Subject: Driven and steered wheel for our new vehicles

We run automated guided vehicles in our own warehouses and repair them ourselves. For the next series we need a drive wheel that also steers: one compact unit that bolts under the chassis. We expect to take 200 a year.

Each wheel carries 5,000 kg. It must pull 7 kN for runs of up to 45 minutes and reach 30 m/min on the level. It must steer at least 100° to each side and make a quarter turn within 5 s, also at standstill, fully loaded, on dry concrete. Our controller needs the steering angle to 0.25°, whatever play the steering drive has. The supply is a 48 V battery, with 5 kW for driving and 1 kW for steering. The drive electronics and the springing are ours.

The chassis has a flat face with eight M12 clearance holes, equally spaced on a 396 mm circle, with straight ahead midway between two of them. The cables come up through an opening in the middle. Above that face there is room for cables only. The face may be at most 570 mm above the floor, and the unit must swing within a circle of 720 mm. It may weigh 300 kg.

The vehicles will be approved to ISO 3691-4, so the wheel must brake by itself when power fails, with at least 12 kN at the floor. A mechanic must be able to free a dead vehicle by hand, and to reach the brake with the unit in place. The halls are dusty, at 0 to 40 °C, and the floors are sometimes wet.

We assume that you have machining and gear cutting in house, and the usual suppliers for castings, forgings, weldments, sheet metal, plastics, rubber and heat treatment.

**Design reasoning**

**What the floor and the load ask**

- Weight: 5,000 kg is 49 kN.
- Steering at standstill: with friction of 0.7 and a tread 160 mm wide, the scrub torque is about 0.7 × 49 kN × 0.16 / √8 = 1.94 kN·m.
- Pull: 7 kN at a 205 mm wheel radius is 1,435 N·m.
- Height: 570 mm, with only cables above, decides where both motors go.

**Where the motors go**

| Choice | Option | Result |
|---|---|---|
| Traction | Motor upright over the wheel | 410 wheel + 249 motor = 659 mm, over 570 |
| | Gearless motor in the rim | 300 × 160 mm at 20 kPa air-gap shear gives about 450 N·m; 1,435 needed |
| | **Motor on the axle, gears in the wheel** | 517 mm to the chassis face |
| Steering | Gearmotor on the steering axis | 410 + 287 = 697 mm, and it blocks the cables |
| | **Gearmotor beside the wheel, pinion on a toothed ring** | Fits under the plate; the centre stays open |

The toothed outer ring of a slewing bearing bolts to the chassis. The inner ring, a carrier plate and a one-sided bracket carry the rest, and the pinion walks round the fixed teeth.

**Gears that fit inside the wheel**

A 5 kW motor at 2,000 rpm gives 23.9 N·m. The pull needs at least 60:1 before losses; 30 m/min allows at most 85:1. I take 70:1. One planetary stage would need a ring of 69 × 12 = 828 teeth, so there are two, 10:1 and 7:1. Suns of 12 and 18 teeth share one fixed ring of 108 teeth, module 2.

That ring sets the wheel from inside out. Its tooth roots lie on 219 mm, inside a spindle with 240 mm bearing seats. The bearings are 320 mm outside, the hub adds 20 mm of wall, and 25 mm of tread brings the wheel to 410 mm.

The second planets run on pins held at both ends, by the carrier and a bolted cheek. Starting at twice rated torque puts 478 / (3 × 0.018) = 8.9 kN on each sun mesh, over 40 mm of tooth.

**Carrying 5 t from one side**

The tread's middle lies on the steering axis and midway between two taper roller bearings, so each takes 24.5 kN. The bracket's wall is 50 mm thick. Above the spindle it bends under 49 kN × 125 mm = 6.1 kN·m; over 295 mm of full-thickness width that is 50 MPa, against a yield of 220 MPa or more. The bracket arches over the wheel to 70 mm beyond its middle, so the load's line falls within the bolted top face.

In the slewing bearing, 44 balls of 20 mm on a 330 mm circle share the weight at 1.1 kN each, or 1.6 kN along the 45° contacts against some 24 kN by ISO 76, before braking moments.

**Steering force and the pinion**

The 1 kW motor gives 3.18 N·m. Through a 100:1 gearbox and 20:150 teeth that becomes 2,100 N·m rated after gearbox losses, and 2,385 at the drive's limit. At that limit the tooth force is 2,385 / 0.225 m = 10.6 kN, or 11.3 kN on the shaft. A larger pinion would not lower it, as the ring's radius sets it. The gearbox must therefore be a heavy-duty unit: 320 N·m, with taper rollers for 12 kN.

The teeth overlap by 33 mm. 10.6 kN / (33 × 3) × 2.8 for tooth form gives about 300 MPa at the pinion's roots, hence case-hardened steel.

A 12 mm pin in the ring runs in an arc groove of the plate and stops the steering at ±113°; switches open at ±110°. A second gear on the ring turns an encoder, independent of the steering drive.

**Torque along each axis**

| | Needed | Motor | After gearing | Structure |
|---|---|---|---|---|
| Traction | 1,435 N·m | 23.9 N·m | 1,590 N·m | 8.9 kN on each second-stage sun mesh at starting |
| Steering | 1,940 N·m | 3.18 N·m | 2,100 N·m | Pinion root 300 MPa at the limit |

**Materials and processes for 200 a year**

| Pieces | Material | Process and what it asks |
|---|---|---|
| Ring gear, inner ring | 42CrMo4 | Forged, machined, races hardened; ring hobbed |
| Filling plug, motor shaft, carriers | 42CrMo4 | Turned, milled |
| Spindle | 42CrMo4 | Turned; one run of internal teeth for both stages |
| Suns, planets, planet pins, pinion | 16MnCr5 | Turned, gears hobbed, case-hardened |
| Bracket, hub | Ductile iron | Sand cast, machined; 1° draft on the bracket |
| Motor housing | A356 | Sand cast, machined |
| Rear shield, brake cover, encoder cap | 6061-T6 | Turned, milled |
| Carrier plate, output cover | S355 | Laser-cut blank, milled |
| Cheek, ring nut, lock washer, small washers | C45 | Laser cut or turned |
| Top cover; rating plate | S235; 5052 | Laser cut |
| Tread | Polyurethane rubber, 93 Shore A | Moulded onto the hub, keyed in four grooves |
| Cable clamps | PA12 | Nylon powder printing |
| Encoder gear | Acetal | Turned, hobbed |

Bought: the traction motor's stator and rotor, the complete steering motor, steering gearbox, brake, encoders, switches, rolling bearings other than the slewing rings, seals, connectors and fasteners.

**Ten cables through a turning joint**

Seven cables come from the motor side and three from behind. Clamps hold them at both ends of a channel in the bracket's top. They rise through a 64 mm grommet on the steering axis, where they twist by up to 113° each way. The three 25 mm² traction leads run from winding to lug without a joint.

**Building it and repairing it**

1. Bolt the spindle to the bracket; fit the hub, bearings and ring nut, and set the preload.
2. Build the gear train and the output cover into one unit and slide it into the ring teeth.
3. Fit the complete traction motor, rocking the wheel until the sun meshes.
4. Lay the cables, lower the plate with its steering drive, then add the slewing bearing and pinion.

For the brake, the encoder cap, encoder and brake cover come off; the cover draws back along the leads. To free a dead vehicle, only the cap is set aside and two M5×35 screws, not yet in the model, pull the brake's armature back.

**Check against the brief**

| Target | Verdict |
|---|---|
| 5,000 kg | Wall and balls hold at rest by the sums above; the arch, only 5 to 8 mm thick at its crown under the cable channel, must be worked out; driving shocks and tread life to be tested |
| 7 kN | To be tested: 1,590 / 0.205 = 7.8 kN at the tread; rolling resistance above 1.5% of the load needs a higher ratio |
| 45 min runs | To be tested: 7 kN takes 90% of the motor's rated torque; the housing's temperature must be calculated first |
| 30 m/min | Met: 36.8 |
| ±100° | Met: ±110° |
| Quarter turn in 5 s | Met rolling: 3.75 s at 24°/s, plus ramps |
| Turning at standstill | To be tested: 8% margin at friction 0.7; above 0.86 motor and gearbox must grow |
| Angle to 0.25° | To be tested: 0.3 mm of gear play is 0.08° |
| 48 V, 5 kW and 1 kW | Met as motor ratings; the battery must give 150 A (7.2 kW, for you to confirm), and 280 A for some seconds; the brake, encoders and switches need 24 V and 5 V from the vehicle's drives |
| Chassis face | Met: eight M12 threads, 20 mm deep, on 396 mm |
| 570 mm height | Met: 517 |
| 720 mm circle | Met: 646, at the encoder cap |
| 300 kg | To be weighed; estimate 250 |
| 12 kN braking | Met on dry floors: 46 × 70 / 0.205 = 15.7 kN; on wet ones 12 kN needs friction of 0.24, to be measured, or the tread changed |
| ISO 3691-4 | Spring-applied brake fitted; approval to be tested in the vehicle |
| Hand release, brake access | Access met; release needs its two screws added |
| Dust, wet, 0 to 40 °C | To be tested |
| 200 a year | Met by the processes chosen |

Weak spots that stay open:

- The steering gearbox is not a catalogue unit. Its supplier must confirm 320 N·m and 12 kN, which leave almost no margin.
- The angle encoder is incremental, so the steering must find its home switch after power-up. The plate has an empty seat for an absolute encoder, which must be fitted if you can't allow homing.
- The steering has no brake of its own. Whether its gearing holds without power must be worked out, or a brake added.
- A new tread means draining the oil and taking the hub off. A motor change also needs the oil drained and the leads drawn out through the middle. Does either rule out repair in your workshop?

design.py (build123d, millimetres) builds the pieces and their assembly, and ends with product, the parts list, where each made piece names the folder of its shop programs. Its other words: bodies: what moves as one, the first standing still; joins: how the copies of a body hold; joints: a tree, each at 0 in the pose drawn; stops: copies that meet at the end of a range; couples: gears, screws, belts and cables; cables: drawn only; order: each copy with the way it comes from, and how far; show: about six seconds of the product at work; stands: false if it is held, hung or bolted down; mounted: what a wall, door or bench holds; planet: wheels on a carrier; part_of: the larger machine; carries: the load of its use; yearly: how many are made in a year; spec: the ratings, loads, sizes and flows of such a product; drives: what moves each axis; tools: tool points with their payload; unit: two parts of one bought reducer or screw; tolerances: datums, sizes and fits that matter, by piece. Part 1 of 3:

FILE: design.py
"""Horizontal steer-and-drive wheel for guided vehicles: 5 t, 48 V, 5 kW traction through 70:1, 1 kW steering through 750:1."""

import math

from build123d import *


def polar(radius, angle):
    return radius * math.cos(math.radians(angle)), radius * math.sin(math.radians(angle))


def bolt_circle(diameter, count, first=0):
    return [polar(diameter / 2, first + k * 360 / count) for k in range(count)]


def turned(points, angle, to=(0, 0)):
    """Points of a feature, turned about their origin and moved to their place."""
    c, s = polar(1, angle)
    return [(to[0] + x * c - y * s, to[1] + x * s + y * c) for x, y in points]


# Shop standards
PITCH = {3: 0.5, 4: 0.7, 5: 0.8, 6: 1, 8: 1.25, 10: 1.5, 12: 1.75}
TAP_DRILL = {3: 2.5, 4: 3.3, 5: 4.2, 6: 5, 8: 6.8, 10: 8.5, 12: 10.2}
CLEARANCE = {3: 3.4, 4: 4.5, 5: 5.5, 6: 6.6, 8: 9, 10: 11, 12: 13.5}
HEAD = {3: 5.5, 4: 7, 5: 8.5, 6: 10, 8: 13, 10: 16, 12: 18}  # ISO 4762
KEY_SIZE = {3: 2.5, 4: 3, 5: 4, 6: 5, 8: 6, 10: 8, 12: 10}
COUNTERBORE = {5: 9.5, 12: 19}
COUNTERSINK = {4: 9, 5: 11.2}  # ISO 10642
RUN_OUT = 2.5  # pitches of drilled hole under a blind thread
EDGE_BREAK, CAST_BREAK = 0.5, 1  # on cut edges that a hand or a cable meets; the larger where a cut face runs out into a cast skin
SLIP, PRESS, SEAT = 0.12, 0.04, 0.01  # off an f7 spigot in H8, on a pressed pin, on a k6 bearing seat
SHRINK_FIT = 0.2  # on the stator; the aluminium housing still grips it at 140 C
CORD, GROOVE_W, GROOVE_DEEP = 3, 4, 2.3  # O-rings, ISO 3601
MOTOR_RING, SPINDLE_RING, COVER_RING = 159, 230, 315  # their bores
THIN_CORD, THIN_GROOVE_W, THIN_GROOVE_DEEP = 2, 2.7, 1.5  # O-rings between the faces of the motor's housings
SHIELD_RING, CAP_RING = 156, 76  # their bores
PRESSURE_ANGLE = 20

# Heights above the floor
WHEEL_D = 410
AXLE_Z = WHEEL_D / 2
PLATE_Z, PLATE_T = 437, 20
DECK_Z = PLATE_Z + PLATE_T
RING_GAP, RING_H = 4, 56
RING_Z = DECK_Z + RING_GAP
TOP_Z = RING_Z + RING_H
STEER_LIMIT, STEER_STOP = 112, 113  # a limit switch opens 2 degrees before the target is over its middle, at 110

# Steering gears
STEER_MODULE, RING_TEETH, PINION_TEETH, STEER_BACKLASH = 3, 150, 20, 0.15  # backlash on each gear
STEER_CENTRES = STEER_MODULE * (RING_TEETH + PINION_TEETH) / 2
RING_TIP, PINION_TIP = STEER_MODULE * (RING_TEETH + 2), STEER_MODULE * (PINION_TEETH + 2)
GEARBOX_RATIO = 100
PINION_ANGLE, GEARBOX_TURN = -130, -58
PINION_AT = polar(STEER_CENTRES, PINION_ANGLE)

# Slewing bearing
RING_FACE, RING_TOP_D, RING_BORE = 50, 436, 334
CHASSIS_PCD, CHASSIS_THREAD = 396, 20
CHASSIS_HOLES = bolt_circle(CHASSIS_PCD, 8, 22.5)  # chassis face: 8 M12
STOP_D, STOP_L, STOP_OUT = 12, 36, 11  # the pin in the ninth hole
STOP_BORE = STOP_D - PRESS  # ground, as the pin is bought to size
STOP_AT = polar(CHASSIS_PCD / 2, 180)
MARK_W, MARK_DEEP = 1.5, 0.4  # the line across both rings on +X, unbroken at steering zero
SWITCH_R, HOME_ANGLE = 213, 2
TARGET_D, TARGET_L, TARGET_AF, TARGET_HEAD, TARGET_THREAD = 10, 16, 16, 6.4, 19  # ISO 4017 M10: its flat head is the switches' target
TARGET_AT = polar(SWITCH_R, HOME_ANGLE)
BALL_D, BALL_PCD, BALLS, BALL_UP = 20, 330, 44, 30  # four-point row, above the deck
BALL_STEP, SPACER_PLAY = 360 / BALLS, 0.2
RACE_R, RACE_PLAY = 10.4, 0.03  # gothic arch
INNER_D, INNER_H, INNER_STEP_D = 326, 56, 310
INNER_BORE = 180
SLEW_SEAL_H, SLEW_SEALS, SLEW_GROOVE_D = 4, (5, 49), 300  # seal grooves
INNER_HOLES, INNER_SINK = bolt_circle(254, 8), 13
FILL_ANGLE, FILL_D, FILL_PIN_R, FILL_PIN_D, FILL_PIN_L, KNOCK_OUT_D = 67.5, 21, 112, 6, 40, 4
FILL_PIN_AT = polar(FILL_PIN_R, FILL_ANGLE)
PLUG_FROM, PLUG_TO, PLUG_RELIEF, PLUG_THREAD = 91, 160, 0.5, 10  # radii in the ring
PLUG_SECTION = [(0, 0), (FILL_D - 0.03, 0, 0.5), (FILL_D - 0.03, PLUG_TO - PLUG_FROM, 0.5), (0, PLUG_TO - PLUG_FROM)]
NIPPLE_R, NIPPLE_ANGLES, NIPPLE_THREAD, GREASE_D = 125, (-112.5, 112.5), 8, 4
NIPPLES = [polar(NIPPLE_R, a) for a in NIPPLE_ANGLES]
LID_D, LID_T, LID_BORE, LID_THREAD = 208, 3, 80, 10  # under the cable tails
LID_HOLES = bolt_circle(195, 4, 45)
RING_SECTION = [(RING_BORE, 0, 0.5), (RING_TIP, 0), (RING_TIP, RING_FACE), (RING_TOP_D, RING_FACE), (RING_TOP_D, RING_H, 1), (RING_BORE, RING_H, 1)]
INNER_SECTION = [(INNER_BORE, 0, 1), (INNER_STEP_D, 0), (INNER_STEP_D, SLEW_SEALS[0]), (SLEW_GROOVE_D, SLEW_SEALS[0]), (SLEW_GROOVE_D, SLEW_SEALS[0] + SLEW_SEAL_H), (INNER_D, SLEW_SEALS[0] + SLEW_SEAL_H),
                 (INNER_D, SLEW_SEALS[1]), (SLEW_GROOVE_D, SLEW_SEALS[1]), (SLEW_GROOVE_D, SLEW_SEALS[1] + SLEW_SEAL_H), (INNER_STEP_D, SLEW_SEALS[1] + SLEW_SEAL_H), (INNER_STEP_D, INNER_H, 1),
                 (LID_D, INNER_H, EDGE_BREAK), (LID_D, INNER_H - LID_T), (INNER_BORE, INNER_H - LID_T)]

# Carrier plate; each ear is drawn about its own bore
PLATE_D, PLATE_EDGE, EAR_BLEND, SPIGOT_H = 480, 2, 50, 2.5
CABLE_BORE = 130
GEARBOX_EAR = [(-38, -47), (40, -47), (49, -38), (49, 60), (-100, 60), (-100, 15)]
GEARBOX_PILOT = 80  # 90 frame output flange: pilot 80, 4 M6 on PCD 100
GEARBOX_HOLES = bolt_circle(100, 4, 45)
SPARE_AT, SPARE_TURN, SPARE_BORE, SPARE_SQUARE = polar(258, -55.5), -36, 42, 39  # empty seat for the optional absolute encoder
SPARE_EAR = [(-70, -45), (35, -45), (42, -38), (42, 35), (-23, 100), (-70, 100)]
SPARE_HOLES = turned([(x * SPARE_SQUARE / 2, y * SPARE_SQUARE / 2) for x in (-1, 1) for y in (-1, 1)], SPARE_TURN, SPARE_AT)
LABEL_L, LABEL_W, LABEL_T, LABEL_TURN = 48, 16, 0.5, SPARE_TURN - 45
LABEL_AT = turned([(8, 52)], SPARE_TURN, SPARE_AT)[0]
ENCODER_ANGLE = 60  # rear ear for the encoder at the gear
ENCODER_AT = polar(STEER_CENTRES, ENCODER_ANGLE)
ENCODER_EAR = [(-50, -38), (30, -38), (38, -30), (38, 30), (30, 38), (-50, 38)]
ENCODER_D, ENCODER_PILOT, ENCODER_SHAFT, ENCODER_FLAT, ENCODER_SINK = 58, 36, 10, 4, 10  # 58 clamping flange: pilot 36, 3 M4 on PCD 48
ENCODER_HOLES = bolt_circle(48, 3)
PLATE_SEATS = [(PINION_AT, GEARBOX_PILOT, GEARBOX_PILOT), (SPARE_AT, SPARE_BORE, SPARE_BORE), (ENCODER_AT, ENCODER_PILOT, ENCODER_D + 2)]  # middle, and across on top and underneath
SWITCH_ANGLES = (HOME_ANGLE - STEER_LIMIT, HOME_ANGLE, HOME_ANGLE + STEER_LIMIT)
SWITCHES = [polar(SWITCH_R, a) for a in SWITCH_ANGLES]
SWITCH_D, SWITCH_PITCH, SWITCH_L, SWITCH_GAP = 12, 1, 45, 1  # set by the thread and locked by the nut; 1.6 is assured
SWITCH_FACE = RING_Z - TARGET_HEAD - SWITCH_GAP  # more than three ranges under the ring itself
TARGET_WAY_W, TARGET_WAY_DEEP = 21, DECK_Z - SWITCH_FACE  # the target's arc groove, with the switches flush in its floor
TRACK_W, TRACK_DEEP = 13, 8  # the stop pin's arc groove
TRACK_HALF = STEER_STOP - math.degrees((TRACK_W - STOP_D) / CHASSIS_PCD)
BRACKET_BOLTS = [(side * x, y) for side in (-1, 1) for x, y in ((80, -125), (125, -118), (135, -55), (135, 40))]
BRACKET_DOWELS, BRACKET_DOWEL_DEEP, BRACKET_SINK = [(-104, -25), (104, -25)], 16, 12.5
DOWEL_SLOT_L, DOWEL_SLOT_W = 15, 12.03  # the first dowel places the plate; the second only clocks it, in a slot that points at the first

# Cable clamps, under the plate at both ends of the cable way; each is two like halves
CLAMP_L, CLAMP_W, CLAMP_H, CLAMP_THREAD, CLAMP_WASHER = 138, 16, 8, 11, 1
CLAMP_SQUEEZE, CLAMP_FLARE, CLAMP_MOUTH = 0.96, 0.8, 3
PHASE_D, POWER_D, SIGNAL_D, SENSOR_D = 10.5, 10, 6, 4  # 25 mm2; 3 x 4 mm2; screened pairs; 3 x 0.25 mm2
CLAMP_WAYS = [(-51, SENSOR_D), (-40, POWER_D), (-23, SIGNAL_D), (-10, PHASE_D), (3, PHASE_D), (16, PHASE_D), (29, SIGNAL_D), (40, SENSOR_D)]
CLAMP_SCREWS = [(-62, 0), (62, 0)]
CLAMP_PLACES = {-1: (-160, 0), 1: (120, 180)}  # before the bracket and behind the wheel: y, turn
CLAMP_HOLES = [p for y, turn in CLAMP_PLACES.values() for p in turned(CLAMP_SCREWS, turn, (0, y))]

# Steering pinion, from its underside
PINION_Z, PINION_HUB_D, PINION_HUB, PINION_H = 446, 48, 8, 48
PINION_RECESS_D, PINION_FLOOR, WASHER_H = 36, 34, 6  # the washer bridges the shaft's end and bears the screw's whole preload
OUTPUT_D, OUTPUT_PILOT, OUTPUT_PILOT_L = 40, 35, 12  # the gearbox's shaft, and the ground seat on it that takes the bending
OUTPUT_MODULE, OUTPUT_TEETH, OUTPUT_SHIFT, OUTPUT_PRESSURE, OUTPUT_PLAY = 1.25, 24, 0.25, 30, 0.03  # spline DIN 5480 32 x 1.25 x 24
OUTPUT_ROOT, OUTPUT_TIP, PINION_MINOR, PINION_MAJOR = 29.25, 31.75, 29.5, 32
OUTPUT_SHOULDER, OUTPUT_END, OUTPUT_THREAD = PINION_Z - PLATE_Z, PINION_Z + PINION_FLOOR - 1 - PLATE_Z, 22
PINION_SECTION = [(OUTPUT_PILOT, 0, 0.5), (PINION_HUB_D, 0, 0.5), (PINION_HUB_D, PINION_HUB), (PINION_TIP, PINION_HUB), (PINION_TIP, PINION_H), (PINION_RECESS_D, PINION_H, 1), (PINION_RECESS_D, PINION_FLOOR),
                  (PINION_MINOR, PINION_FLOOR), (PINION_MINOR, OUTPUT_PILOT_L, 1), (OUTPUT_PILOT, OUTPUT_PILOT_L)]
WASHER_SECTION = [(CLEARANCE[8], 0), (34, 0, 0.5), (34, WASHER_H, 0.5), (CLEARANCE[8], WASHER_H)]
FEELER_Z, FEELER_FACE, FEELER_H, FEELER_HUB_D, FEELER_SCREW_UP = RING_Z + 1, 10, 20, 28, 15  # the encoder's gear
FEELER_SECTION = [(ENCODER_SHAFT, 0, 0.5), (PINION_TIP, 0), (PINION_TIP, FEELER_FACE), (FEELER_HUB_D, FEELER_FACE), (FEELER_HUB_D, FEELER_H, 0.5), (ENCODER_SHAFT, FEELER_H)]

# Steering gearmotor, down from the plate. Its gearbox is ordered for 320 N m and 12 kN on the pinion, three times what a servo gearbox of this frame bears: 5 x 5 x 4, the last stage
# with four planets, module 1.25 and 30 wide (200 MPa at the roots, 980 on the flanks), and the shaft in two 32008 taper rollers (21 kN on the upper, which bears 71)
GEARBOX_ROOM = 68
GEARBOX_W, GEARBOX_FLANGE, GEARBOX_FRONT, GEARBOX_RING, GEARBOX_DRUM, GEARBOX_NECK = 90, 10, 47, 87, 112, 135
ADAPTER_H, ADAPTER_SEAT, ADAPTER_HOLES = 35, 8, bolt_circle(52, 4)
ADAPTER_PILOT, ADAPTER_PILOT_BORE, ADAPTER_PILOT_L = 42, 37, 4  # the gearbox's spigot, which centres the adapter and so the motor on its input
SERVO_W, SERVO_L, SERVO_FLANGE, SERVO_PILOT, SERVO_SHAFT, SERVO_SHAFT_L = 80, 117, 10, 70, 19, 35  # 80 frame: pilot 70, 4 M5 on PCD 90
SERVO_HOLES, SERVO_KEY = bolt_circle(90, 4, 45), (6, 6, 22)
SERVO_DROP = GEARBOX_NECK + ADAPTER_H
SERVO_COVER, OUTLET_H, OUTLET_AT = 22, 12, 25

# Pieces on the axle: z runs from the middle of the tread toward the motor, y points up.
TREAD_W, RIM_D = 160, 360
RIM_GROOVES, RIM_GROOVE_W, RIM_GROOVE_D = (-60, -20, 20, 60), 6, 357  # key the tread against side load
HUB_OUT, HUB_IN, HUB_WEB_D = -88, 82, 300  # the cups' shoulder, to DIN 5418; inside it the hub is open for the cages and the oil
TAPER_BORE, TAPER_D, TAPER_W, CUP_W, CUP_BACK = 240, 320, 51, 39, 11  # ISO 355 32948
CONE_BACK, CONE_SEAT, CUP_SEAT = CUP_BACK + TAPER_W, TAPER_BORE - 0.03, TAPER_D - 0.06  # g6, so that the nut can set the cones; P7, as the cups turn with the wheel
HUB_SEAL_D, HUB_SEAL_W = 270, 16
HUB_SECTION = [(CUP_SEAT, HUB_OUT, 1.5), (RIM_D, HUB_OUT, 1), (RIM_D, HUB_IN, 1), (CUP_SEAT, HUB_IN, 1.5), (CUP_SEAT, CUP_BACK), (HUB_WEB_D, CUP_BACK),
               (HUB_WEB_D, -CUP_BACK), (CUP_SEAT, -CUP_BACK)]
COVER_PCD, HUB_THREAD = 338, 16
COVER_HOLES = bolt_circle(COVER_PCD, 16)
COVER_JACKS = bolt_circle(COVER_PCD, 4, 11.25)  # four of the cover's screws, turned into these, push it off the hub
COVER_OUT, COVER_IN, COVER_GROOVE = -104, -79, -86
COVER_POCKET_D, COVER_POCKET = 30, -86
OIL_PLUGS, OIL_PLUG_D, OIL_PLUG_PITCH = bolt_circle(296, 2, 90), 12, 1.5  # at the wall of the sump; the wheel is turned to fill, level or drain it

# Bracket
BRACKET_FACE, BRACKET_HALF, BRACKET_LOW, BRACKET_FOOT = 150, 160, -143, 112
BRACKET_INNER, BRACKET_END, ARCH_R, DRAFT = 100, -70, 210, 1  # the arch over the wheel
BRACKET_TOP = PLATE_Z - AXLE_Z
CHEEK_LOW, CHEEK_HIGH, BRACKET_FILLET = 148, 192, 8
CHANNEL_W, CHANNEL_DEEP, BRACKET_THREAD = 116, 14, 26  # cable way
RELIEF_DEEP, RELIEF_EDGE = 17, [(-134, BRACKET_TOP), (-142, BRACKET_LOW)]  # clears the steering gearbox
SPINDLE_HOLES, SPINDLE_SINK, SPINDLE_THREAD = bolt_circle(254, 12), 13, 21
MOTOR_HOLES, MOTOR_THREAD = bolt_circle(200, 4, 45), 22  # 180 frame: 4 M10 on PCD 200
MOTOR_PILOT = 164
BREATHER_AT, BREATHER_THREAD, BREATHER_WAY = polar(103, 75), 10, 6  # above the oil, which stands 30 under the axle

# Wheel gearing: two planetary stages in one fixed ring, 10:1 and 7:1
MODULE, ANNULUS_TEETH, SHIFT, BACKLASH = 2, 108, 0.4, 0.08
SUN1_TEETH, PLANET1_TEETH, SUN2_TEETH, PLANET2_TEETH = 12, 48, 18, 45
RATIO1, RATIO2 = 1 + ANNULUS_TEETH / SUN1_TEETH, 1 + ANNULUS_TEETH / SUN2_TEETH
PLANET_ANGLES = (90, 210, 330)
PLANETS1 = [polar(MODULE * (SUN1_TEETH + PLANET1_TEETH) / 2, a) for a in PLANET_ANGLES]
PLANETS2 = [polar(MODULE * (SUN2_TEETH + PLANET2_TEETH) / 2, a) for a in PLANET_ANGLES]
SUN1_TIP, SUN2_TIP = (MODULE * (z + 2 + 2 * SHIFT) for z in (SUN1_TEETH, SUN2_TEETH))
PLANET1_TIP, PLANET2_TIP = (MODULE * (z + 2 - 2 * SHIFT) for z in (PLANET1_TEETH, PLANET2_TEETH))
ANNULUS_BORE, ANNULUS_ROOT, ANNULUS_FROM, ANNULUS_TO = 211.4, MODULE * (ANNULUS_TEETH + 2.5 - 2 * SHIFT), -58, 49
ANNULUS_LEAD, PLANET_LEAD, SUN_LEAD = 4.5, 1.2, 1.5  # chamfers on the ends of teeth that are meshed blind
SPINDLE_D, SPINDLE_BORE, SPINDLE_END, SPINDLE_FACE, SPINDLE_NECK, SPINDLE_GROOVE_D = 278, 222, -77, 105, 84, SPINDLE_RING + CORD
NUT_THREAD, NUT_PITCH, NUT_D, NUT_H, THREAD_END = 236, 2, 274, 12, -63.5
CONE_SEAT_FROM = THREAD_END + 1.5 * NUT_PITCH  # the thread runs out on a land of its own diameter, which centres the lock washer
LOCK_PCD, LOCK_T, LOCK_SINK = 256, 3, 4.5  # the nut's screws reach into holes of a washer that is keyed to the spindle, and stop short of the bearing
NUT_LOCKS, NUT_PEGS, NUT_PEG_D = bolt_circle(LOCK_PCD, 3), bolt_circle(LOCK_PCD, 3, 60), 8
LOCK_HOLES = bolt_circle(LOCK_PCD, 48)  # a hole for every 0.04 of setting
LOCK_BORE, TONGUE_BORE, TONGUE_PLAY = NUT_THREAD + 0.4, 225, 0.4
TONGUE_ANGLES, TONGUE_SLOT_W, TONGUE_SLOT_DEEP = (0, 180), 12, 16
NUT_AT = -CONE_BACK - LOCK_T - NUT_H
SPINDLE_SECTION = [(SPINDLE_BORE, SPINDLE_END, 1), (NUT_THREAD, SPINDLE_END, 1.5), (NUT_THREAD, CONE_SEAT_FROM),
                   (CONE_SEAT, CONE_SEAT_FROM, 1), (CONE_SEAT, CONE_BACK - 4), (TAPER_BORE - 1, CONE_BACK - 4), (TAPER_BORE - 1, CONE_BACK), (HUB_SEAL_D, CONE_BACK, 2), (HUB_SEAL_D, SPINDLE_NECK),
                   (SPINDLE_D - SLIP, SPINDLE_NECK, 0.5), (SPINDLE_D - SLIP, SPINDLE_FACE, 1), (SPINDLE_BORE, SPINDLE_FACE, 1), (SPINDLE_BORE, ANNULUS_TO), (ANNULUS_BORE, ANNULUS_TO),
                   (ANNULUS_BORE, ANNULUS_FROM, ANNULUS_LEAD), (SPINDLE_BORE, ANNULUS_FROM)]
NUT_SECTION = [(NUT_THREAD, 0, 0.5), (NUT_D, 0, 1), (NUT_D, NUT_H, 1), (NUT_THREAD, NUT_H, 0.5)]
THRUST_T, END_PLAY, NEEDLE_W = 1, 0.1, 20
PIN1_D, PIN1_SHANK, PLANET1_BORE, PLANET1_W, THRUST1_D = 20, 18, 26, 20, 35  # K20x26x20, AS2035
PIN2_D, PIN2_SHANK, PLANET2_BORE, PLANET2_W, THRUST2_D = 35, 32, 42, 40, 52  # two K35x42x20, AS3552
SPAN1, SPAN2 = (width + 2 * (THRUST_T + END_PLAY) for width in (PLANET1_W, PLANET2_W))
PIN1_HEAD, PIN2_SPIGOT = 30, 30
SPIGOT_PLAY, DOWEL_PLAY = 0.02, 0.03  # pins and dowels are pressed at one end only: f6 in the cheek's H7, and the carrier reamed over size
CARRIER1_D, CARRIER1_T, CARRIER1_FACE, CARRIER1_RECESS_D, CARRIER1_RECESS = 150, 14, 24, 48, 4.5
CARRIER1_WINDOWS, WINDOW_D = bolt_circle(100, 3, 30), 25
CARRIER2_D, CARRIER2_T, CARRIER2_FACE = 180, 26, -55
CARRIER2_BACK, CARRIER2_H = CARRIER2_FACE - CARRIER2_T, CARRIER2_T + SPAN2
POST_ANGLES, POST_BORE, PLANET2_ROOM = [a + 60 for a in PLANET_ANGLES], 100, 98  # three posts between the planets carry the cheek, so that each pin is held at both ends
CHEEK_AT, CHEEK_T, CHEEK_BORE, CHEEK_JACKS = CARRIER2_FACE + SPAN2, 10, 50, [polar(58, a) for a in POST_ANGLES]  # three M8 lift it squarely off the pins
CARRIER2_SCREWS = [polar(78, a + side * 11) for a in POST_ANGLES for side in (-1, 1)]
CARRIER2_DOWELS, CARRIER2_THREAD, DOWEL_DEEP, DOWEL_VENT = [polar(72, a) for a in POST_ANGLES], 14.5, 12, 8
TRUE_PLACE = 0.025  # across the zone in which the axis of each pin bore and dowel hole lies
PILOT_BEARING, PILOT_SEAT = (17, 35, 10), 10.2  # 6003
SPLINE_D, SPLINE_BORE, SPLINE_FROM, SPLINE_TO, SUN2_FROM = 38, 34.2, CARRIER1_FACE - CARRIER1_T, CARRIER1_FACE - CARRIER1_RECESS, CARRIER2_FACE + 0.5
SUN2_END, SUN2_THREAD = SPLINE_TO - 0.2, 14  # it ends short, so that the washer clamps the first carrier
KEEPER_D, KEEPER_T = 44, 4
CARRIER1_SECTION = [(SPLINE_BORE, 0), (CARRIER1_D, 0, 1), (CARRIER1_D, CARRIER1_T, 1), (CARRIER1_RECESS_D, CARRIER1_T), (CARRIER1_RECESS_D, CARRIER1_T - CARRIER1_RECESS), (SPLINE_BORE, CARRIER1_T - CARRIER1_RECESS)]
KEEPER_SECTION = [(0, 0), (KEEPER_D, 0, 0.5), (KEEPER_D, KEEPER_T, 0.5), (0, KEEPER_T)]
CARRIER2_SECTION = [(PILOT_BEARING[1], 0, 0.5), (CARRIER2_D - SLIP, 0, 0.8), (CARRIER2_D - SLIP, CARRIER2_H, 1), (POST_BORE, CARRIER2_H, 0.5), (POST_BORE, CARRIER2_T), (30, CARRIER2_T, 0.5), (30, PILOT_SEAT),
                    (PILOT_BEARING[1], PILOT_SEAT)]
SUN2_SECTION = [(0, CARRIER2_BACK - 3), (17, CARRIER2_BACK - 3, 0.5), (17, CARRIER2_BACK - 1.1), (16.2, CARRIER2_BACK - 1.1), (16.2, CARRIER2_BACK), (17 + SEAT, CARRIER2_BACK),
                (17 + SEAT, CARRIER2_BACK + PILOT_BEARING[2]), (22, CARRIER2_BACK + PILOT_BEARING[2]), (22, SUN2_FROM), (SUN2_TIP, SUN2_FROM), (SUN2_TIP, SPLINE_FROM), (SPLINE_D, SPLINE_FROM),
                (SPLINE_D, SUN2_END, 0.8), (0, SUN2_END)]
SUN1_FROM, SUN1_TO, SUN1_SHANK, SUN1_SHANK_L, CROSS_PIN_D, CROSS_PIN_AT = CARRIER1_FACE + 1, CARRIER1_FACE + 23, 16, 20, 5, 65


def planet_section(bore, tip, width):
    return [(bore, 0, 0.3), (tip, 0, PLANET_LEAD), (tip, width, PLANET_LEAD), (bore, width, 0.3)]


def pin_section(journal, shank, sunk, *beyond):
    """A planet's pin, from the carrier's face."""
    return [(0, -sunk), (shank + PRESS, -sunk, 1), (shank + PRESS, -2), (shank - 0.6, -2), (shank - 0.6, 0), (journal - 0.01, 0), *beyond, (0, beyond[-1][1])]


PLANET1_SECTION, PLANET2_SECTION = planet_section(PLANET1_BORE, PLANET1_TIP, PLANET1_W), planet_section(PLANET2_BORE, PLANET2_TIP, PLANET2_W)
PIN2_SHOULDER, PIN2_END = SPAN2 - 0.1, SPAN2 + CHEEK_T - 0.5  # the cheek seats on the posts, and shuts the pin in
PIN1_SECTION = pin_section(PIN1_D, PIN1_SHANK, CARRIER1_T - 0.5, (PIN1_D - 0.01, SPAN1), (PIN1_HEAD, SPAN1), (PIN1_HEAD, SPAN1 + 4, 1))
PIN2_SECTION = pin_section(PIN2_D, PIN2_SHANK, CARRIER2_T - 1, (PIN2_D - 0.01, PIN2_SHOULDER, 0.3), (PIN2_SPIGOT - 0.6, PIN2_SHOULDER), (PIN2_SPIGOT - 0.6, PIN2_SHOULDER + 1.5),
                           (PIN2_SPIGOT - SPIGOT_PLAY, PIN2_SHOULDER + 1.5), (PIN2_SPIGOT - SPIGOT_PLAY, PIN2_END, 0.8))

# Traction motor
MOTOR_D, FLANGE_W, FLANGE_CORNER_D, FLANGE_BACK, HOUSING_BACK, SHIELD_BACK, LUG_BACK, BELL_BACK, CAP_BACK = 165, 180, 232, 162, 230, 238, 258, 286, 320
TIE_PCD, TIE_FIRST, LUG_W, LUG_R, TIE_THREAD = 180, 30, 16, 98, 19
TIE_HOLES = bolt_circle(TIE_PCD, 4, TIE_FIRST)
PAD_FROM, PAD_TO, PAD_R, MOTOR_BLEND = -15, 48, 86, 4.2
SHIELD_HOLES, SHIELD_THREAD = [(39, 78), (-39, -78)], 14  # hold the shield while the brake cover is off
SPOT_D, SPOT_FACE = 18, FLANGE_BACK - 1.5
NOSE, NOSE_D, NOSE_WALL, CHAMBER_FLOOR, PILOT_GROOVE = 71, 80, 94, 105, 138  # inside the wheel
PILOT_LAND, PILOT_RAMP, PILOT_NECK = 110, 2, MOTOR_PILOT - 0.4  # the pilot centres up to here; behind that the shrunk-in stator swells it, so it is relieved
STATOR_D, STATOR_BORE, STACK_FROM, STACK_L, END_TURNS, ROTOR_D, ROTOR_BORE = 150, 100, 122, 86, 15, 98, 40
FRONT_BEARING, REAR_BEARING, MOTOR_SEAL = (30, 62, 16), (25, 52, 15), (28, 47, 7)  # 6206, 6205
FRONT_BEARING_AT, REAR_BEARING_AT, SHIELD_BOSS, SPRING_H, REAR_FLOAT = 85, 217, 212, 1, 0.3
FRONT_BEARING_END, REAR_BEARING_END = FRONT_BEARING_AT + FRONT_BEARING[2], REAR_BEARING_AT + REAR_BEARING[2]
CLIP_T, CLIP_GROOVE, CLIP_DEEP = 2, 2.15, 3  # DIN 472 for the 62 and 52 bores
REAR_CLIP = REAR_BEARING_AT - REAR_FLOAT
HOUSING_SECTION = [(MOTOR_SEAL[1], NOSE, 0.5), (NOSE_D, NOSE, 1), (NOSE_D, NOSE_WALL), (MOTOR_PILOT - SLIP, NOSE_WALL, 1.5), (MOTOR_PILOT - SLIP, PILOT_LAND),
                   (PILOT_NECK, PILOT_LAND + PILOT_RAMP), (PILOT_NECK, PILOT_GROOVE), (MOTOR_PILOT - 2 * GROOVE_DEEP, PILOT_GROOVE),
                   (MOTOR_PILOT - 2 * GROOVE_DEEP, PILOT_GROOVE + GROOVE_W), (PILOT_NECK, PILOT_GROOVE + GROOVE_W), (PILOT_NECK, BRACKET_FACE), (FLANGE_CORNER_D + 6, BRACKET_FACE),
                   (FLANGE_CORNER_D + 6, HOUSING_BACK), (STATOR_D, HOUSING_BACK, 1), (STATOR_D, STACK_FROM), (STATOR_D - 4, STACK_FROM), (STATOR_D - 4, CHAMBER_FLOOR), (FRONT_BEARING[1], CHAMBER_FLOOR, 0.5),
                   (FRONT_BEARING[1], FRONT_BEARING_END + CLIP_GROOVE), (FRONT_BEARING[1] + CLIP_DEEP, FRONT_BEARING_END + CLIP_GROOVE), (FRONT_BEARING[1] + CLIP_DEEP, FRONT_BEARING_END), (FRONT_BEARING[1], FRONT_BEARING_END),
                   (FRONT_BEARING[1], FRONT_BEARING_AT), (54, FRONT_BEARING_AT), (54, FRONT_BEARING_AT - 2), (42, FRONT_BEARING_AT - 2), (42, NOSE + MOTOR_SEAL[2]), (MOTOR_SEAL[1], NOSE + MOTOR_SEAL[2])]
BRAKE_AT, BRAKE_BACK, BRAKE_D, BRAKE_SEAT, BRAKE_BORE, BRAKE_HUB, BRAKE_HEX = 240, 277, 128, 270, 20, (241, 265), 32
BRAKE_PLATE, ARMATURE, DISC_D, DISC_AIR = 243, (250.2, 256), 98, 0.2  # the disc slides on its hub, with this air at each face while the brake is off
BRAKE_HOLES = bolt_circle(112, 3, 30)
RELEASE_HOLES = bolt_circle(62, 2, 45)  # under the cap: two M5 drawn into the armature free the wheel of a dead vehicle
BRAKE_ROOM, BELL_FLOOR = 152, 278
LEAD_ANGLES, LEAD_R, LEAD_SLOT_W, LEAD_HOLE_D = (96, 78, 87), 69.5, 14, 7  # the three phase leads pass the shield in one slot
LEAD_ROOM_D, LEAD_ROOMS = 40, [(63, 241, 250), (68, 250, BELL_FLOOR)]  # hollow of the terminal block, in which they bend up to the gland: height of its middle, from, to
SHIELD_SECTION = [(REAR_BEARING[1], SHIELD_BOSS, 0.5), (70, SHIELD_BOSS, 1), (70, HOUSING_BACK - 3), (STATOR_D - SLIP, HOUSING_BACK - 3, 0.5), (STATOR_D - SLIP, HOUSING_BACK), (200, HOUSING_BACK),
                  (200, SHIELD_BACK), (BRAKE_ROOM - SLIP, SHIELD_BACK), (BRAKE_ROOM - SLIP, BRAKE_AT, 0.5), (30, BRAKE_AT), (30, REAR_BEARING_END + SPRING_H), (REAR_BEARING[1], REAR_BEARING_END + SPRING_H),
                  (REAR_BEARING[1], REAR_CLIP), (REAR_BEARING[1] + CLIP_DEEP, REAR_CLIP), (REAR_BEARING[1] + CLIP_DEEP, REAR_CLIP - CLIP_GROOVE), (REAR_BEARING[1], REAR_CLIP - CLIP_GROOVE)]
BLOCK_TOP, BLOCK_FROM, BLOCK_TO, BLOCK_FRONT = 92, -15, 54, 247  # terminal block
FLUTE_D, FLUTES = 4, [polar(MOTOR_D / 2 + 0.5, side + 5 * k) for side in (154, 244, 334) for k in range(8)]
GLAND_X, GLAND_AT, GLAND_W, GLAND_SQUARE, GLAND_PLATE, GLAND_H = 5, 268, 36, 28, 2.5, 29
GLAND_BORE, GLAND_DEEP, GLAND_THREAD, GASKET_T, GASKET_GAP = 30, 12, 5.5, 1, 0.8
GLAND_HOLES = [(x * GLAND_SQUARE / 2, y * GLAND_SQUARE / 2) for x in (-1, 1) for y in (-1, 1)]
PHASE_WAYS = bolt_circle(13, 3, 210)
BELL_BORE, BRAKE_LEAD_AT, ROTOR_ENCODER_HOLES = 24, polar(30, 305), bolt_circle(58, 2)
PROBE_AT, PROBE_WAY, PROBE_WAY_W, PROBE_WAY_DEEP = polar(LEAD_R, 270), (polar(30, 270), polar(LEAD_R, 270)), 12, 3  # the thermistor's lead, through the shield and behind the brake
BELL_SECTION = [(BRAKE_ROOM, SHIELD_BACK, 0.5), (220, SHIELD_BACK), (220, BELL_BACK), (BELL_BORE, BELL_BACK), (BELL_BORE, BELL_FLOOR), (BRAKE_ROOM, BELL_FLOOR)]
COLLAR_SCREW = 24.5  # the encoder's set screw, from the brake cover
CAP_D, CAP_FLANGE_D, CAP_FLANGE, CAP_FLAT, SOCKET_AT, CAP_HOLES = 86, 106, 6, 39, 306, bolt_circle(96, 4, 45)
SOCKET_W, SOCKET_FLANGE, SOCKET_HOLES = 26, 3, [(x * 10, y * 10) for x in (-1, 1) for y in (-1, 1)]
SOCKET_BORE, SOCKET_THREAD, SOCKET_RING, SOCKET_CORD, SOCKET_GROOVE = 15, 7, 17, 1.5, (2, 1.15)
SOCKET_NUT, SOCKET_TOP, ELBOW_AT = 13, 24, 52
CAP_BORE, CAP_WALL, CAP_THREAD, CAP_PITCH = 70, 6, 16, 1.5
CAP_SECTION = [(CAP_BORE, BELL_BACK, 0.5), (CAP_FLANGE_D, BELL_BACK, 0.5), (CAP_FLANGE_D, BELL_BACK + CAP_FLANGE, 0.5), (CAP_D, BELL_BACK + CAP_FLANGE), (CAP_D, CAP_BACK, 1), (CAP_THREAD, CAP_BACK),
               (CAP_THREAD, CAP_BACK - CAP_WALL), (CAP_BORE, CAP_BACK - CAP_WALL)]
SHAFT_FRONT, SHAFT_TAIL, TAIL_D = 56, 313, 12
TAIL_FLAT, TAIL_FLAT_L = 5.5, 6  # for the encoder's set screw, so that it goes back on at the same angle
ROTOR_KEY, ROTOR_KEY_AT, BRAKE_KEY, BRAKE_KEY_AT = (12, 8, 50), STACK_FROM + STACK_L / 2, (6, 6, 20), sum(BRAKE_HUB) / 2  # DIN 6885
KEY_SUNK = {6: 3.5, 8: 4, 12: 5}
SHAFT_SECTION = [(SUN1_SHANK, SHAFT_FRONT, 0.5), (MOTOR_SEAL[0], SHAFT_FRONT, 1.5), (MOTOR_SEAL[0], FRONT_BEARING_AT), (FRONT_BEARING[0] + SEAT, FRONT_BEARING_AT, 0.5), (FRONT_BEARING[0] + SEAT, FRONT_BEARING_END),
                 (38, FRONT_BEARING_END), (38, STACK_FROM - 8), (48, STACK_FROM - 8, 0.5), (48, STACK_FROM), (ROTOR_BORE + PRESS, STACK_FROM), (ROTOR_BORE + PRESS, STACK_FROM + STACK_L, 1), (32, STACK_FROM + STACK_L),
                 (32, REAR_BEARING_AT), (REAR_BEARING[0] + SEAT, REAR_BEARING_AT), (REAR_BEARING[0] + SEAT, REAR_BEARING_END, 0.4), (24, REAR_BEARING_END), (24, BRAKE_HUB[0]), (BRAKE_BORE - 0.02, BRAKE_HUB[0]),
                 (BRAKE_BORE - 0.02, BRAKE_HUB[1]), (19, BRAKE_HUB[1]), (19, BRAKE_HUB[1] + 1.5), (BRAKE_BORE - 0.02, BRAKE_HUB[1] + 1.5), (BRAKE_BORE - 0.02, BELL_BACK - 2, 0.5), (TAIL_D - 0.02, BELL_BACK - 2),
                 (TAIL_D - 0.02, SHAFT_TAIL, 0.5), (0, SHAFT_TAIL), (0, SHAFT_FRONT + SUN1_SHANK_L + 3), (SUN1_SHANK, SHAFT_FRONT + SUN1_SHANK_L + 3)]
SUN1_SECTION = [(0, SUN1_FROM), (SUN1_TIP, SUN1_FROM, SUN_LEAD), (SUN1_TIP, SUN1_TO), (20, SUN1_TO), (20, SHAFT_FRONT), (SUN1_SHANK + PRESS, SHAFT_FRONT), (SUN1_SHANK + PRESS, SHAFT_FRONT + SUN1_SHANK_L, 1), (0, SHAFT_FRONT + SUN1_SHANK_L)]

UP, DOWN = (Align.CENTER, Align.CENTER, Align.MIN), (Align.CENTER, Align.CENTER, Align.MAX)


# ---------------------------------------------------------------- sketches and features

def chamfered(section):
    """The (radius, z) points of a half section, whose corners are (diameter, z) or (diameter, z, chamfer)."""
    corners, points = [Vector(c[0] / 2, c[1]) for c in section], []
    for k, corner in enumerate(corners):
        if len(section[k]) == 2:
            points.append(corner)
        else:
            points += [corner + (other - corner).normalized() * section[k][2] for other in (corners[k - 1], corners[(k + 1) % len(corners)])]
    return [(p.X, p.Y) for p in points]


def half_section(section):
    with BuildSketch(Plane.XZ) as sketch:
        Polygon(*chamfered(section), align=None)
    return sketch.sketch


def flank(module, teeth, shift, backlash, radius, pressure):
    """Half the angle that an involute tooth spans at that radius."""
    alpha = math.radians(pressure)
    roll = math.acos(min(module * teeth / 2 * math.cos(alpha) / radius, 1))
    return math.degrees((math.pi / 2 + 2 * shift * math.tan(alpha) - backlash / module) / teeth + math.tan(alpha) - alpha - math.tan(roll) + roll)


def gear(module, teeth, shift, backlash, root=None, tip=None, z=0, pressure=PRESSURE_ANGLE):
    """An involute gear with a tooth on +X; with a negative backlash, the hole of an internal gear."""
    root = root / 2 if root else module * (teeth / 2 + shift - 1.25)
    tip = tip / 2 if tip else module * (teeth / 2 + shift + 1)
    foot = max(root, module * teeth / 2 * math.cos(math.radians(pressure)))
    radii = [foot, (foot + tip) / 2, tip] if teeth > 40 else [foot + (tip - foot) * k for k in (0, 0.12, 0.33, 0.65, 1)]
    side = [(r, flank(module, teeth, shift, backlash, r, pressure)) for r in radii]
    step = 360 / teeth
    with BuildLine() as tooth:
        for sign in (-1, 1):
            points = [polar(r, sign * a) for r, a in side]
            for k in range(0, len(points) - 1, 2):
                ThreePointArc(*points[k:k + 3])
            if foot > root:
                Line(polar(root, sign * side[0][1]), points[0])
        ThreePointArc(polar(tip, -side[-1][1]), (tip, 0), polar(tip, side[-1][1]))
        ThreePointArc(polar(root, side[0][1]), polar(root, step / 2), polar(root, step - side[0][1]))
    edges = [edge.rotate(Axis.Z, k * step) for k in range(teeth) for edge in tooth.edges()]
    return Face(Wire(edges)).translate((0, 0, z))


def tooth_gaps(module, teeth, shift, backlash, z):
    """What the hob takes from a blank."""
    tip = module * (teeth + 2 + 2 * shift)
    rim = Wire.make_circle(tip / 2 + 1, Plane.XY.offset(z))
    return Face(rim, [gear(module, teeth, shift, backlash, tip=tip + 0.2, z=z).outer_wire()])


def spline_hole():
    return gear(MODULE, SUN2_TEETH, SHIFT, -BACKLASH / 2, SPLINE_BORE - 0.3, SPLINE_D + 1).rotate(Axis.Z, PLANET_ANGLES[0])


def output_spline(z):
    return gear(OUTPUT_MODULE, OUTPUT_TEETH, OUTPUT_SHIFT, OUTPUT_PLAY, OUTPUT_ROOT, OUTPUT_TIP, z, OUTPUT_PRESSURE)


def pinion_spline():
    return gear(OUTPUT_MODULE, OUTPUT_TEETH, OUTPUT_SHIFT, -OUTPUT_PLAY, PINION_MINOR - 0.3, PINION_MAJOR, 0, OUTPUT_PRESSURE)


def face_groove(mean, width, z):
    with BuildSketch(Plane.XY.offset(z)) as sketch:
        Circle((mean + width) / 2)
        Circle((mean - width) / 2, mode=Mode.SUBTRACT)
    return sketch.sketch


def arc_slot(radius, start, end, width, z):
    with BuildSketch(Plane.XY.offset(z)) as sketch:
        with BuildLine(mode=Mode.PRIVATE) as middle:
            CenterArc((0, 0), radius, start, end - start)
        SlotArc(middle.edge(), width)
    return sketch.sketch


def zero_mark(start, end, z):
    with Locations((start, 0, z)):
        Box(end - start, MARK_W, MARK_DEEP, align=(Align.MIN, Align.CENTER, Align.MAX), mode=Mode.SUBTRACT)


def raceway(side, z):
    """The gothic arch that touches the balls at 45 degrees; side 1 in the outer ring, -1 in the inner."""
    across, along = polar(RACE_R - BALL_D / 2 - RACE_PLAY, 45)
    with BuildSketch(Plane.XZ) as sketch:
        with Locations((BALL_PCD / 2 - side * across, z + along)):
            Circle(RACE_R)
        with Locations((BALL_PCD / 2 - side * across, z - along)):
            Circle(RACE_R, mode=Mode.INTERSECT)
    return sketch.sketch


def drill(diameter, depth):
    Cylinder(diameter / 2, depth, align=DOWN, mode=Mode.SUBTRACT)


def tap(size, depth):
    """A blind thread, with its run-out."""
    drill(size, depth)
    drill(TAP_DRILL[size], depth + RUN_OUT * PITCH[size])


def ream(diameter, depth):
    """A blind dowel hole, with the drill's run-out."""
    drill(diameter, depth)
    drill(diameter - 0.2, depth + 1)


def ream_stepped(diameter, depth, vent, through):
    """A dowel hole that goes on, past the drill's point, as a smaller hole for a punch."""
    ream(diameter, depth)
    with Locations((0, 0, -depth - 1)):
        Cone(0, (diameter - 0.2) / 2, 0.3 * (diameter - 0.2), align=DOWN, mode=Mode.SUBTRACT)
    drill(vent, through)


def counterbore(size, sunk, depth):
    drill(CLEARANCE[size], depth)
    drill(COUNTERBORE[size], sunk)


def countersink(size, depth):
    drill(CLEARANCE[size], depth)
    Cone(0, COUNTERSINK[size] / 2, COUNTERSINK[size] / 2, align=DOWN, mode=Mode.SUBTRACT)


def break_mouth(diameter):
    Cone(diameter / 2 - EDGE_BREAK, diameter / 2 + EDGE_BREAK, 2 * EDGE_BREAK, align=DOWN, mode=Mode.SUBTRACT)


def from_above(points, z):
    return Locations(*[(x, y, z) for x, y in points])


def from_below(points, z):
    return Locations(*[Location((x, y, z), (180, 0, 0)) for x, y in points])


def radial(angle, radius, z):
    """The plane on the side of a round piece, looking outward, with its x along the axis."""
    return Plane((*polar(radius, angle), z), x_dir=(0, 0, 1), z_dir=(*polar(1, angle), 0))


def keyseat(key, diameter, z):
    """The floor of a closed keyseat on +X."""
    with BuildSketch(radial(0, diameter / 2 - KEY_SUNK[key[0]], z)) as sketch:
        SlotOverall(key[2], key[0])
    return sketch.sketch


def square_frame(width, corner, z=0):
    """A square whose corners are cut off at that distance from its middle."""
    with BuildSketch(Plane.XY.offset(z)) as sketch:
        Rectangle(width, width)
        Rectangle(2 * corner, 2 * corner, rotation=45, mode=Mode.INTERSECT)
    return sketch.sketch


def on_circle(sketch, radius):
    return [v for v in sketch.vertices() if abs(math.hypot(v.X, v.Y) - radius) < 0.01]


def plate_outline():
    with BuildSketch() as sketch:
        Circle(PLATE_D / 2)
        for ear, turn, at in ((GEARBOX_EAR, GEARBOX_TURN, PINION_AT), (SPARE_EAR, SPARE_TURN, SPARE_AT), (ENCODER_EAR, ENCODER_ANGLE, ENCODER_AT)):
            Polygon(*turned(ear, turn, at), align=None)
        fillet([v for v in on_circle(sketch, PLATE_D / 2) if abs(v.Y) > 1], EAR_BLEND)
    return sketch.sketch


def bracket_outline(z, top):
    with BuildSketch(Plane.XY.offset(z)) as sketch:
        Polygon((-BRACKET_HALF, top), (-BRACKET_HALF, -5), (-BRACKET_FOOT, BRACKET_LOW), (BRACKET_FOOT, BRACKET_LOW), (BRACKET_HALF, -5), (BRACKET_HALF, top), align=None)
        fillet(sketch.vertices().group_by(Axis.Y)[1], 150)
        fillet(sketch.vertices().group_by(Axis.Y)[0], 20)
    return sketch.sketch


def wheel_room(inner, end):
    """Half section of what the bracket leaves free round the tread."""
    with BuildSketch(Plane.XZ) as sketch:
        Polygon((0, end), (ARCH_R + (inner - end) * math.tan(math.radians(DRAFT)), end), (ARCH_R, inner), (0, inner), align=None)
        fillet(sketch.vertices().group_by(Axis.Y)[-1].sort_by(Axis.X)[-1], BRACKET_FILLET)
    return sketch.sketch


def cheek_slope(inner):
    """Side view of what is left open under the cheeks of the arch."""
    with BuildSketch(Plane.YZ) as sketch:
        Polygon((BRACKET_LOW, inner), (BRACKET_LOW, BRACKET_END - 1), (CHEEK_HIGH, BRACKET_END - 1), (CHEEK_LOW, inner), align=None)
        fillet(sketch.vertices().group_by(Axis.Y)[-1].sort_by(Axis.X)[-1], BRACKET_FILLET)
    return sketch.sketch


def motor_outline(z=0, grow=0):
    """The motor's round body with four tie-bolt lugs and four flat pads."""
    with BuildSketch(Plane.XY.offset(z)) as sketch:
        Circle(MOTOR_D / 2 + grow)
        with PolarLocations(0, 4, TIE_FIRST):
            Rectangle(LUG_R + grow, LUG_W + 2 * grow, align=(Align.MIN, Align.CENTER))
        with PolarLocations(0, 4):
            Polygon((PAD_FROM - grow, 0), (PAD_TO + grow, 0), (PAD_TO + grow, PAD_R + grow), (PAD_FROM - grow, PAD_R + grow), align=None)
        fillet(on_circle(sketch, MOTOR_D / 2 + grow), MOTOR_BLEND)
    return sketch.sketch


def bell_outline(z=0):
    """The brake cover with the terminal block on top."""
    with BuildSketch(Plane.XY.offset(z)) as sketch:
        Circle(MOTOR_D / 2)
        Polygon((BLOCK_FROM, 0), (BLOCK_TO, 0), (BLOCK_TO, BLOCK_TOP), (BLOCK_FROM, BLOCK_TOP), align=None)
        fillet([v for v in sketch.vertices() if 50 < v.Y < BLOCK_TOP - 1], MOTOR_BLEND)
    return sketch.sketch


def bell_flange(z=0):
    """The front of the brake cover, which has the motor's lugs and pads."""
    with BuildSketch(Plane.XY.offset(z)) as sketch:
        add(motor_outline())
        add(bell_outline())
    return sketch.sketch


def lock_washer_bore():
    with BuildSketch() as sketch:
        Circle(LOCK_BORE / 2)
        with Locations(*[Location(polar(TONGUE_BORE / 2, a), a) for a in TONGUE_ANGLES]):
            Rectangle(LOCK_BORE - TONGUE_BORE, TONGUE_SLOT_W - TONGUE_PLAY, align=(Align.MIN, Align.CENTER), mode=Mode.SUBTRACT)
    return sketch.sketch


def revolved(section):
    with BuildPart() as piece:
        revolve(half_section(section), Axis.Z)
    return piece.part

# ---------------------------------------------------------------- made pieces: steering

def make_ring_gear():
    with BuildPart() as ring:
        revolve(half_section(RING_SECTION), Axis.Z)
        revolve(raceway(1, BALL_UP - RING_GAP), Axis.Z, mode=Mode.SUBTRACT)
        with from_above(CHASSIS_HOLES, RING_H):
            drill(12, CHASSIS_THREAD)
            drill(TAP_DRILL[12], RING_H)
        with from_above([STOP_AT], RING_H):
            drill(STOP_BORE, RING_H)
        with from_below([TARGET_AT], 0):
            tap(TARGET_D, TARGET_THREAD)
        zero_mark(RING_BORE / 2 - 1, RING_TOP_D / 2 + 1, RING_H)
        extrude(tooth_gaps(STEER_MODULE, RING_TEETH, 0, STEER_BACKLASH, 0), RING_FACE, dir=(0, 0, 1), mode=Mode.SUBTRACT)
    return ring.part


def make_inner_ring():
    with BuildPart() as ring:
        revolve(half_section(INNER_SECTION), Axis.Z)
        revolve(raceway(-1, BALL_UP), Axis.Z, mode=Mode.SUBTRACT)
        with from_above(INNER_HOLES, INNER_H):
            counterbore(12, INNER_SINK, INNER_H)
            break_mouth(COUNTERBORE[12])
        with from_above(LID_HOLES, INNER_H - LID_T):
            tap(5, LID_THREAD)
        with from_above(NIPPLES, INNER_H):
            drill(6, NIPPLE_THREAD)
            drill(TAP_DRILL[6], INNER_H - BALL_UP + GREASE_D)
        with Locations(*[radial(a, INNER_D / 2, BALL_UP) for a in NIPPLE_ANGLES]):
            drill(GREASE_D, INNER_D / 2 - NIPPLE_R)
        with Locations(radial(FILL_ANGLE, INNER_D / 2, BALL_UP)):
            drill(FILL_D, INNER_D / 2)
        with from_above([FILL_PIN_AT], INNER_H):
            ream_stepped(FILL_PIN_D, FILL_PIN_L + 2, KNOCK_OUT_D, INNER_H)
        zero_mark(INNER_HOLES[0][0], INNER_STEP_D / 2 + 1, INNER_H)
    return ring.part


def make_filling_plug():
    with BuildPart() as plug:
        revolve(half_section(PLUG_SECTION), Axis.Z)
        with Locations((0, 0, BALL_PCD / 2 - PLUG_RELIEF - PLUG_FROM)):  # its share of the raceway, relieved
            Cylinder(BALL_D / 2, 2 * FILL_D, rotation=(90, 0, 0), mode=Mode.SUBTRACT)
        with Locations(radial(0, FILL_D / 2, FILL_PIN_R - PLUG_FROM)):
            drill(FILL_PIN_D, FILL_D)
        with from_below([(0, 0)], 0):  # puller thread
            tap(6, PLUG_THREAD)
    return plug.part


def make_top_cover():
    with BuildPart() as cover:
        with BuildSketch():
            Circle(LID_D / 2 - 0.5)
            Circle(LID_BORE / 2, mode=Mode.SUBTRACT)
            with Locations(*LID_HOLES):
                Circle(CLEARANCE[5] / 2, mode=Mode.SUBTRACT)
        extrude(amount=LID_T)
    return cover.part


def make_carrier_plate():
    with BuildPart() as plate:
        extrude(plate_outline(), PLATE_T)
        chamfer(plate.faces().sort_by(Axis.Z)[-1].edges(), PLATE_EDGE)
        chamfer(plate.faces().sort_by(Axis.Z)[0].edges(), EDGE_BREAK)
        revolve(half_section([(0, PLATE_T), (INNER_BORE - SLIP, PLATE_T), (INNER_BORE - SLIP, PLATE_T + SPIGOT_H), (0, PLATE_T + SPIGOT_H)]), Axis.Z)
        revolve(half_section([(0, 0), (CABLE_BORE + 2 * PLATE_EDGE, 0), (CABLE_BORE, PLATE_EDGE), (CABLE_BORE, PLATE_T + SPIGOT_H), (0, PLATE_T + SPIGOT_H)]), Axis.Z, mode=Mode.SUBTRACT)
        with from_above([(0, 0)], PLATE_T + SPIGOT_H):
            break_mouth(CABLE_BORE)
        extrude(arc_slot(CHASSIS_PCD / 2, 180 - TRACK_HALF, 180 + TRACK_HALF, TRACK_W, PLATE_T), -TRACK_DEEP, mode=Mode.SUBTRACT)
        extrude(arc_slot(SWITCH_R, HOME_ANGLE - STEER_STOP, HOME_ANGLE + STEER_STOP, TARGET_WAY_W, PLATE_T), -TARGET_WAY_DEEP, mode=Mode.SUBTRACT)
        for points, size in (([PINION_AT], GEARBOX_PILOT), (turned(GEARBOX_HOLES, GEARBOX_TURN, PINION_AT), 6), ([SPARE_AT], SPARE_BORE), (SPARE_HOLES, 5), ([ENCODER_AT], ENCODER_PILOT),
                             (SWITCHES, SWITCH_D), (INNER_HOLES, 12), (BRACKET_DOWELS[:1], 12)):
            with from_above(points, PLATE_T):
                drill(size, PLATE_T)
        with BuildSketch():
            with Locations(BRACKET_DOWELS[1]):
                SlotOverall(DOWEL_SLOT_L, DOWEL_SLOT_W)
        extrude(amount=PLATE_T, mode=Mode.SUBTRACT)
        for centre, top, underside in PLATE_SEATS:
            with from_above([centre], PLATE_T):
                break_mouth(top)
            with from_below([centre], 0):
                break_mouth(underside)
        with from_above(turned(GEARBOX_HOLES, GEARBOX_TURN, PINION_AT), PLATE_T):
            break_mouth(6)
        with from_above(SPARE_HOLES, PLATE_T):
            break_mouth(5)
        with from_below(SPARE_HOLES, 0):
            break_mouth(5)
        with from_above(BRACKET_BOLTS, PLATE_T):
            counterbore(12, BRACKET_SINK, PLATE_T)
        with from_above(turned(ENCODER_HOLES, ENCODER_ANGLE, ENCODER_AT), PLATE_T):
            countersink(4, PLATE_T)
        with from_below([ENCODER_AT], 0):
            drill(ENCODER_D + 2, ENCODER_SINK)
        with from_below(CLAMP_HOLES, 0):
            tap(5, CLAMP_THREAD)
    return plate.part


def make_cable_clamp():
    """Half of a plastic block with a round way for each cable, flared at both mouths."""
    end, land = CLAMP_W / 2, CLAMP_W / 2 - CLAMP_MOUTH
    with BuildPart() as clamp:
        Box(CLAMP_L, CLAMP_W, CLAMP_H, align=DOWN)
        for x, lead in CLAMP_WAYS:
            wall = x + CLAMP_SQUEEZE * lead / 2
            with BuildSketch():
                Polygon((x, -end), (wall + CLAMP_FLARE, -end), (wall, -land), (wall, land), (wall + CLAMP_FLARE, end), (x, end), align=None)
            revolve(axis=Axis((x, 0, 0), (0, 1, 0)), mode=Mode.SUBTRACT)
        with from_above(CLAMP_SCREWS, 0):
            drill(CLEARANCE[5] + 0.3, CLAMP_H)
    return clamp.part


def make_rating_plate():
    with BuildPart() as label:
        with BuildSketch():
            RectangleRounded(LABEL_L, LABEL_W, 1)
        extrude(amount=LABEL_T)
    return label.part


def make_pinion():
    with BuildPart() as pinion:
        revolve(half_section(PINION_SECTION), Axis.Z)
        extrude(tooth_gaps(STEER_MODULE, PINION_TEETH, 0, STEER_BACKLASH, PINION_HUB), PINION_H - PINION_HUB, dir=(0, 0, 1), mode=Mode.SUBTRACT)
        extrude(pinion_spline(), PINION_FLOOR, dir=(0, 0, 1), mode=Mode.SUBTRACT)
    return pinion.part


def make_pinion_washer():
    return revolved(WASHER_SECTION)


def make_encoder_gear():
    with BuildPart() as feeler:
        revolve(half_section(FEELER_SECTION), Axis.Z)
        extrude(tooth_gaps(STEER_MODULE, PINION_TEETH, 0, STEER_BACKLASH, 0), FEELER_FACE, dir=(0, 0, 1), mode=Mode.SUBTRACT)
        with Locations(radial(0, FEELER_HUB_D / 2, FEELER_SCREW_UP)):
            drill(4, FEELER_HUB_D / 2)
    return feeler.part
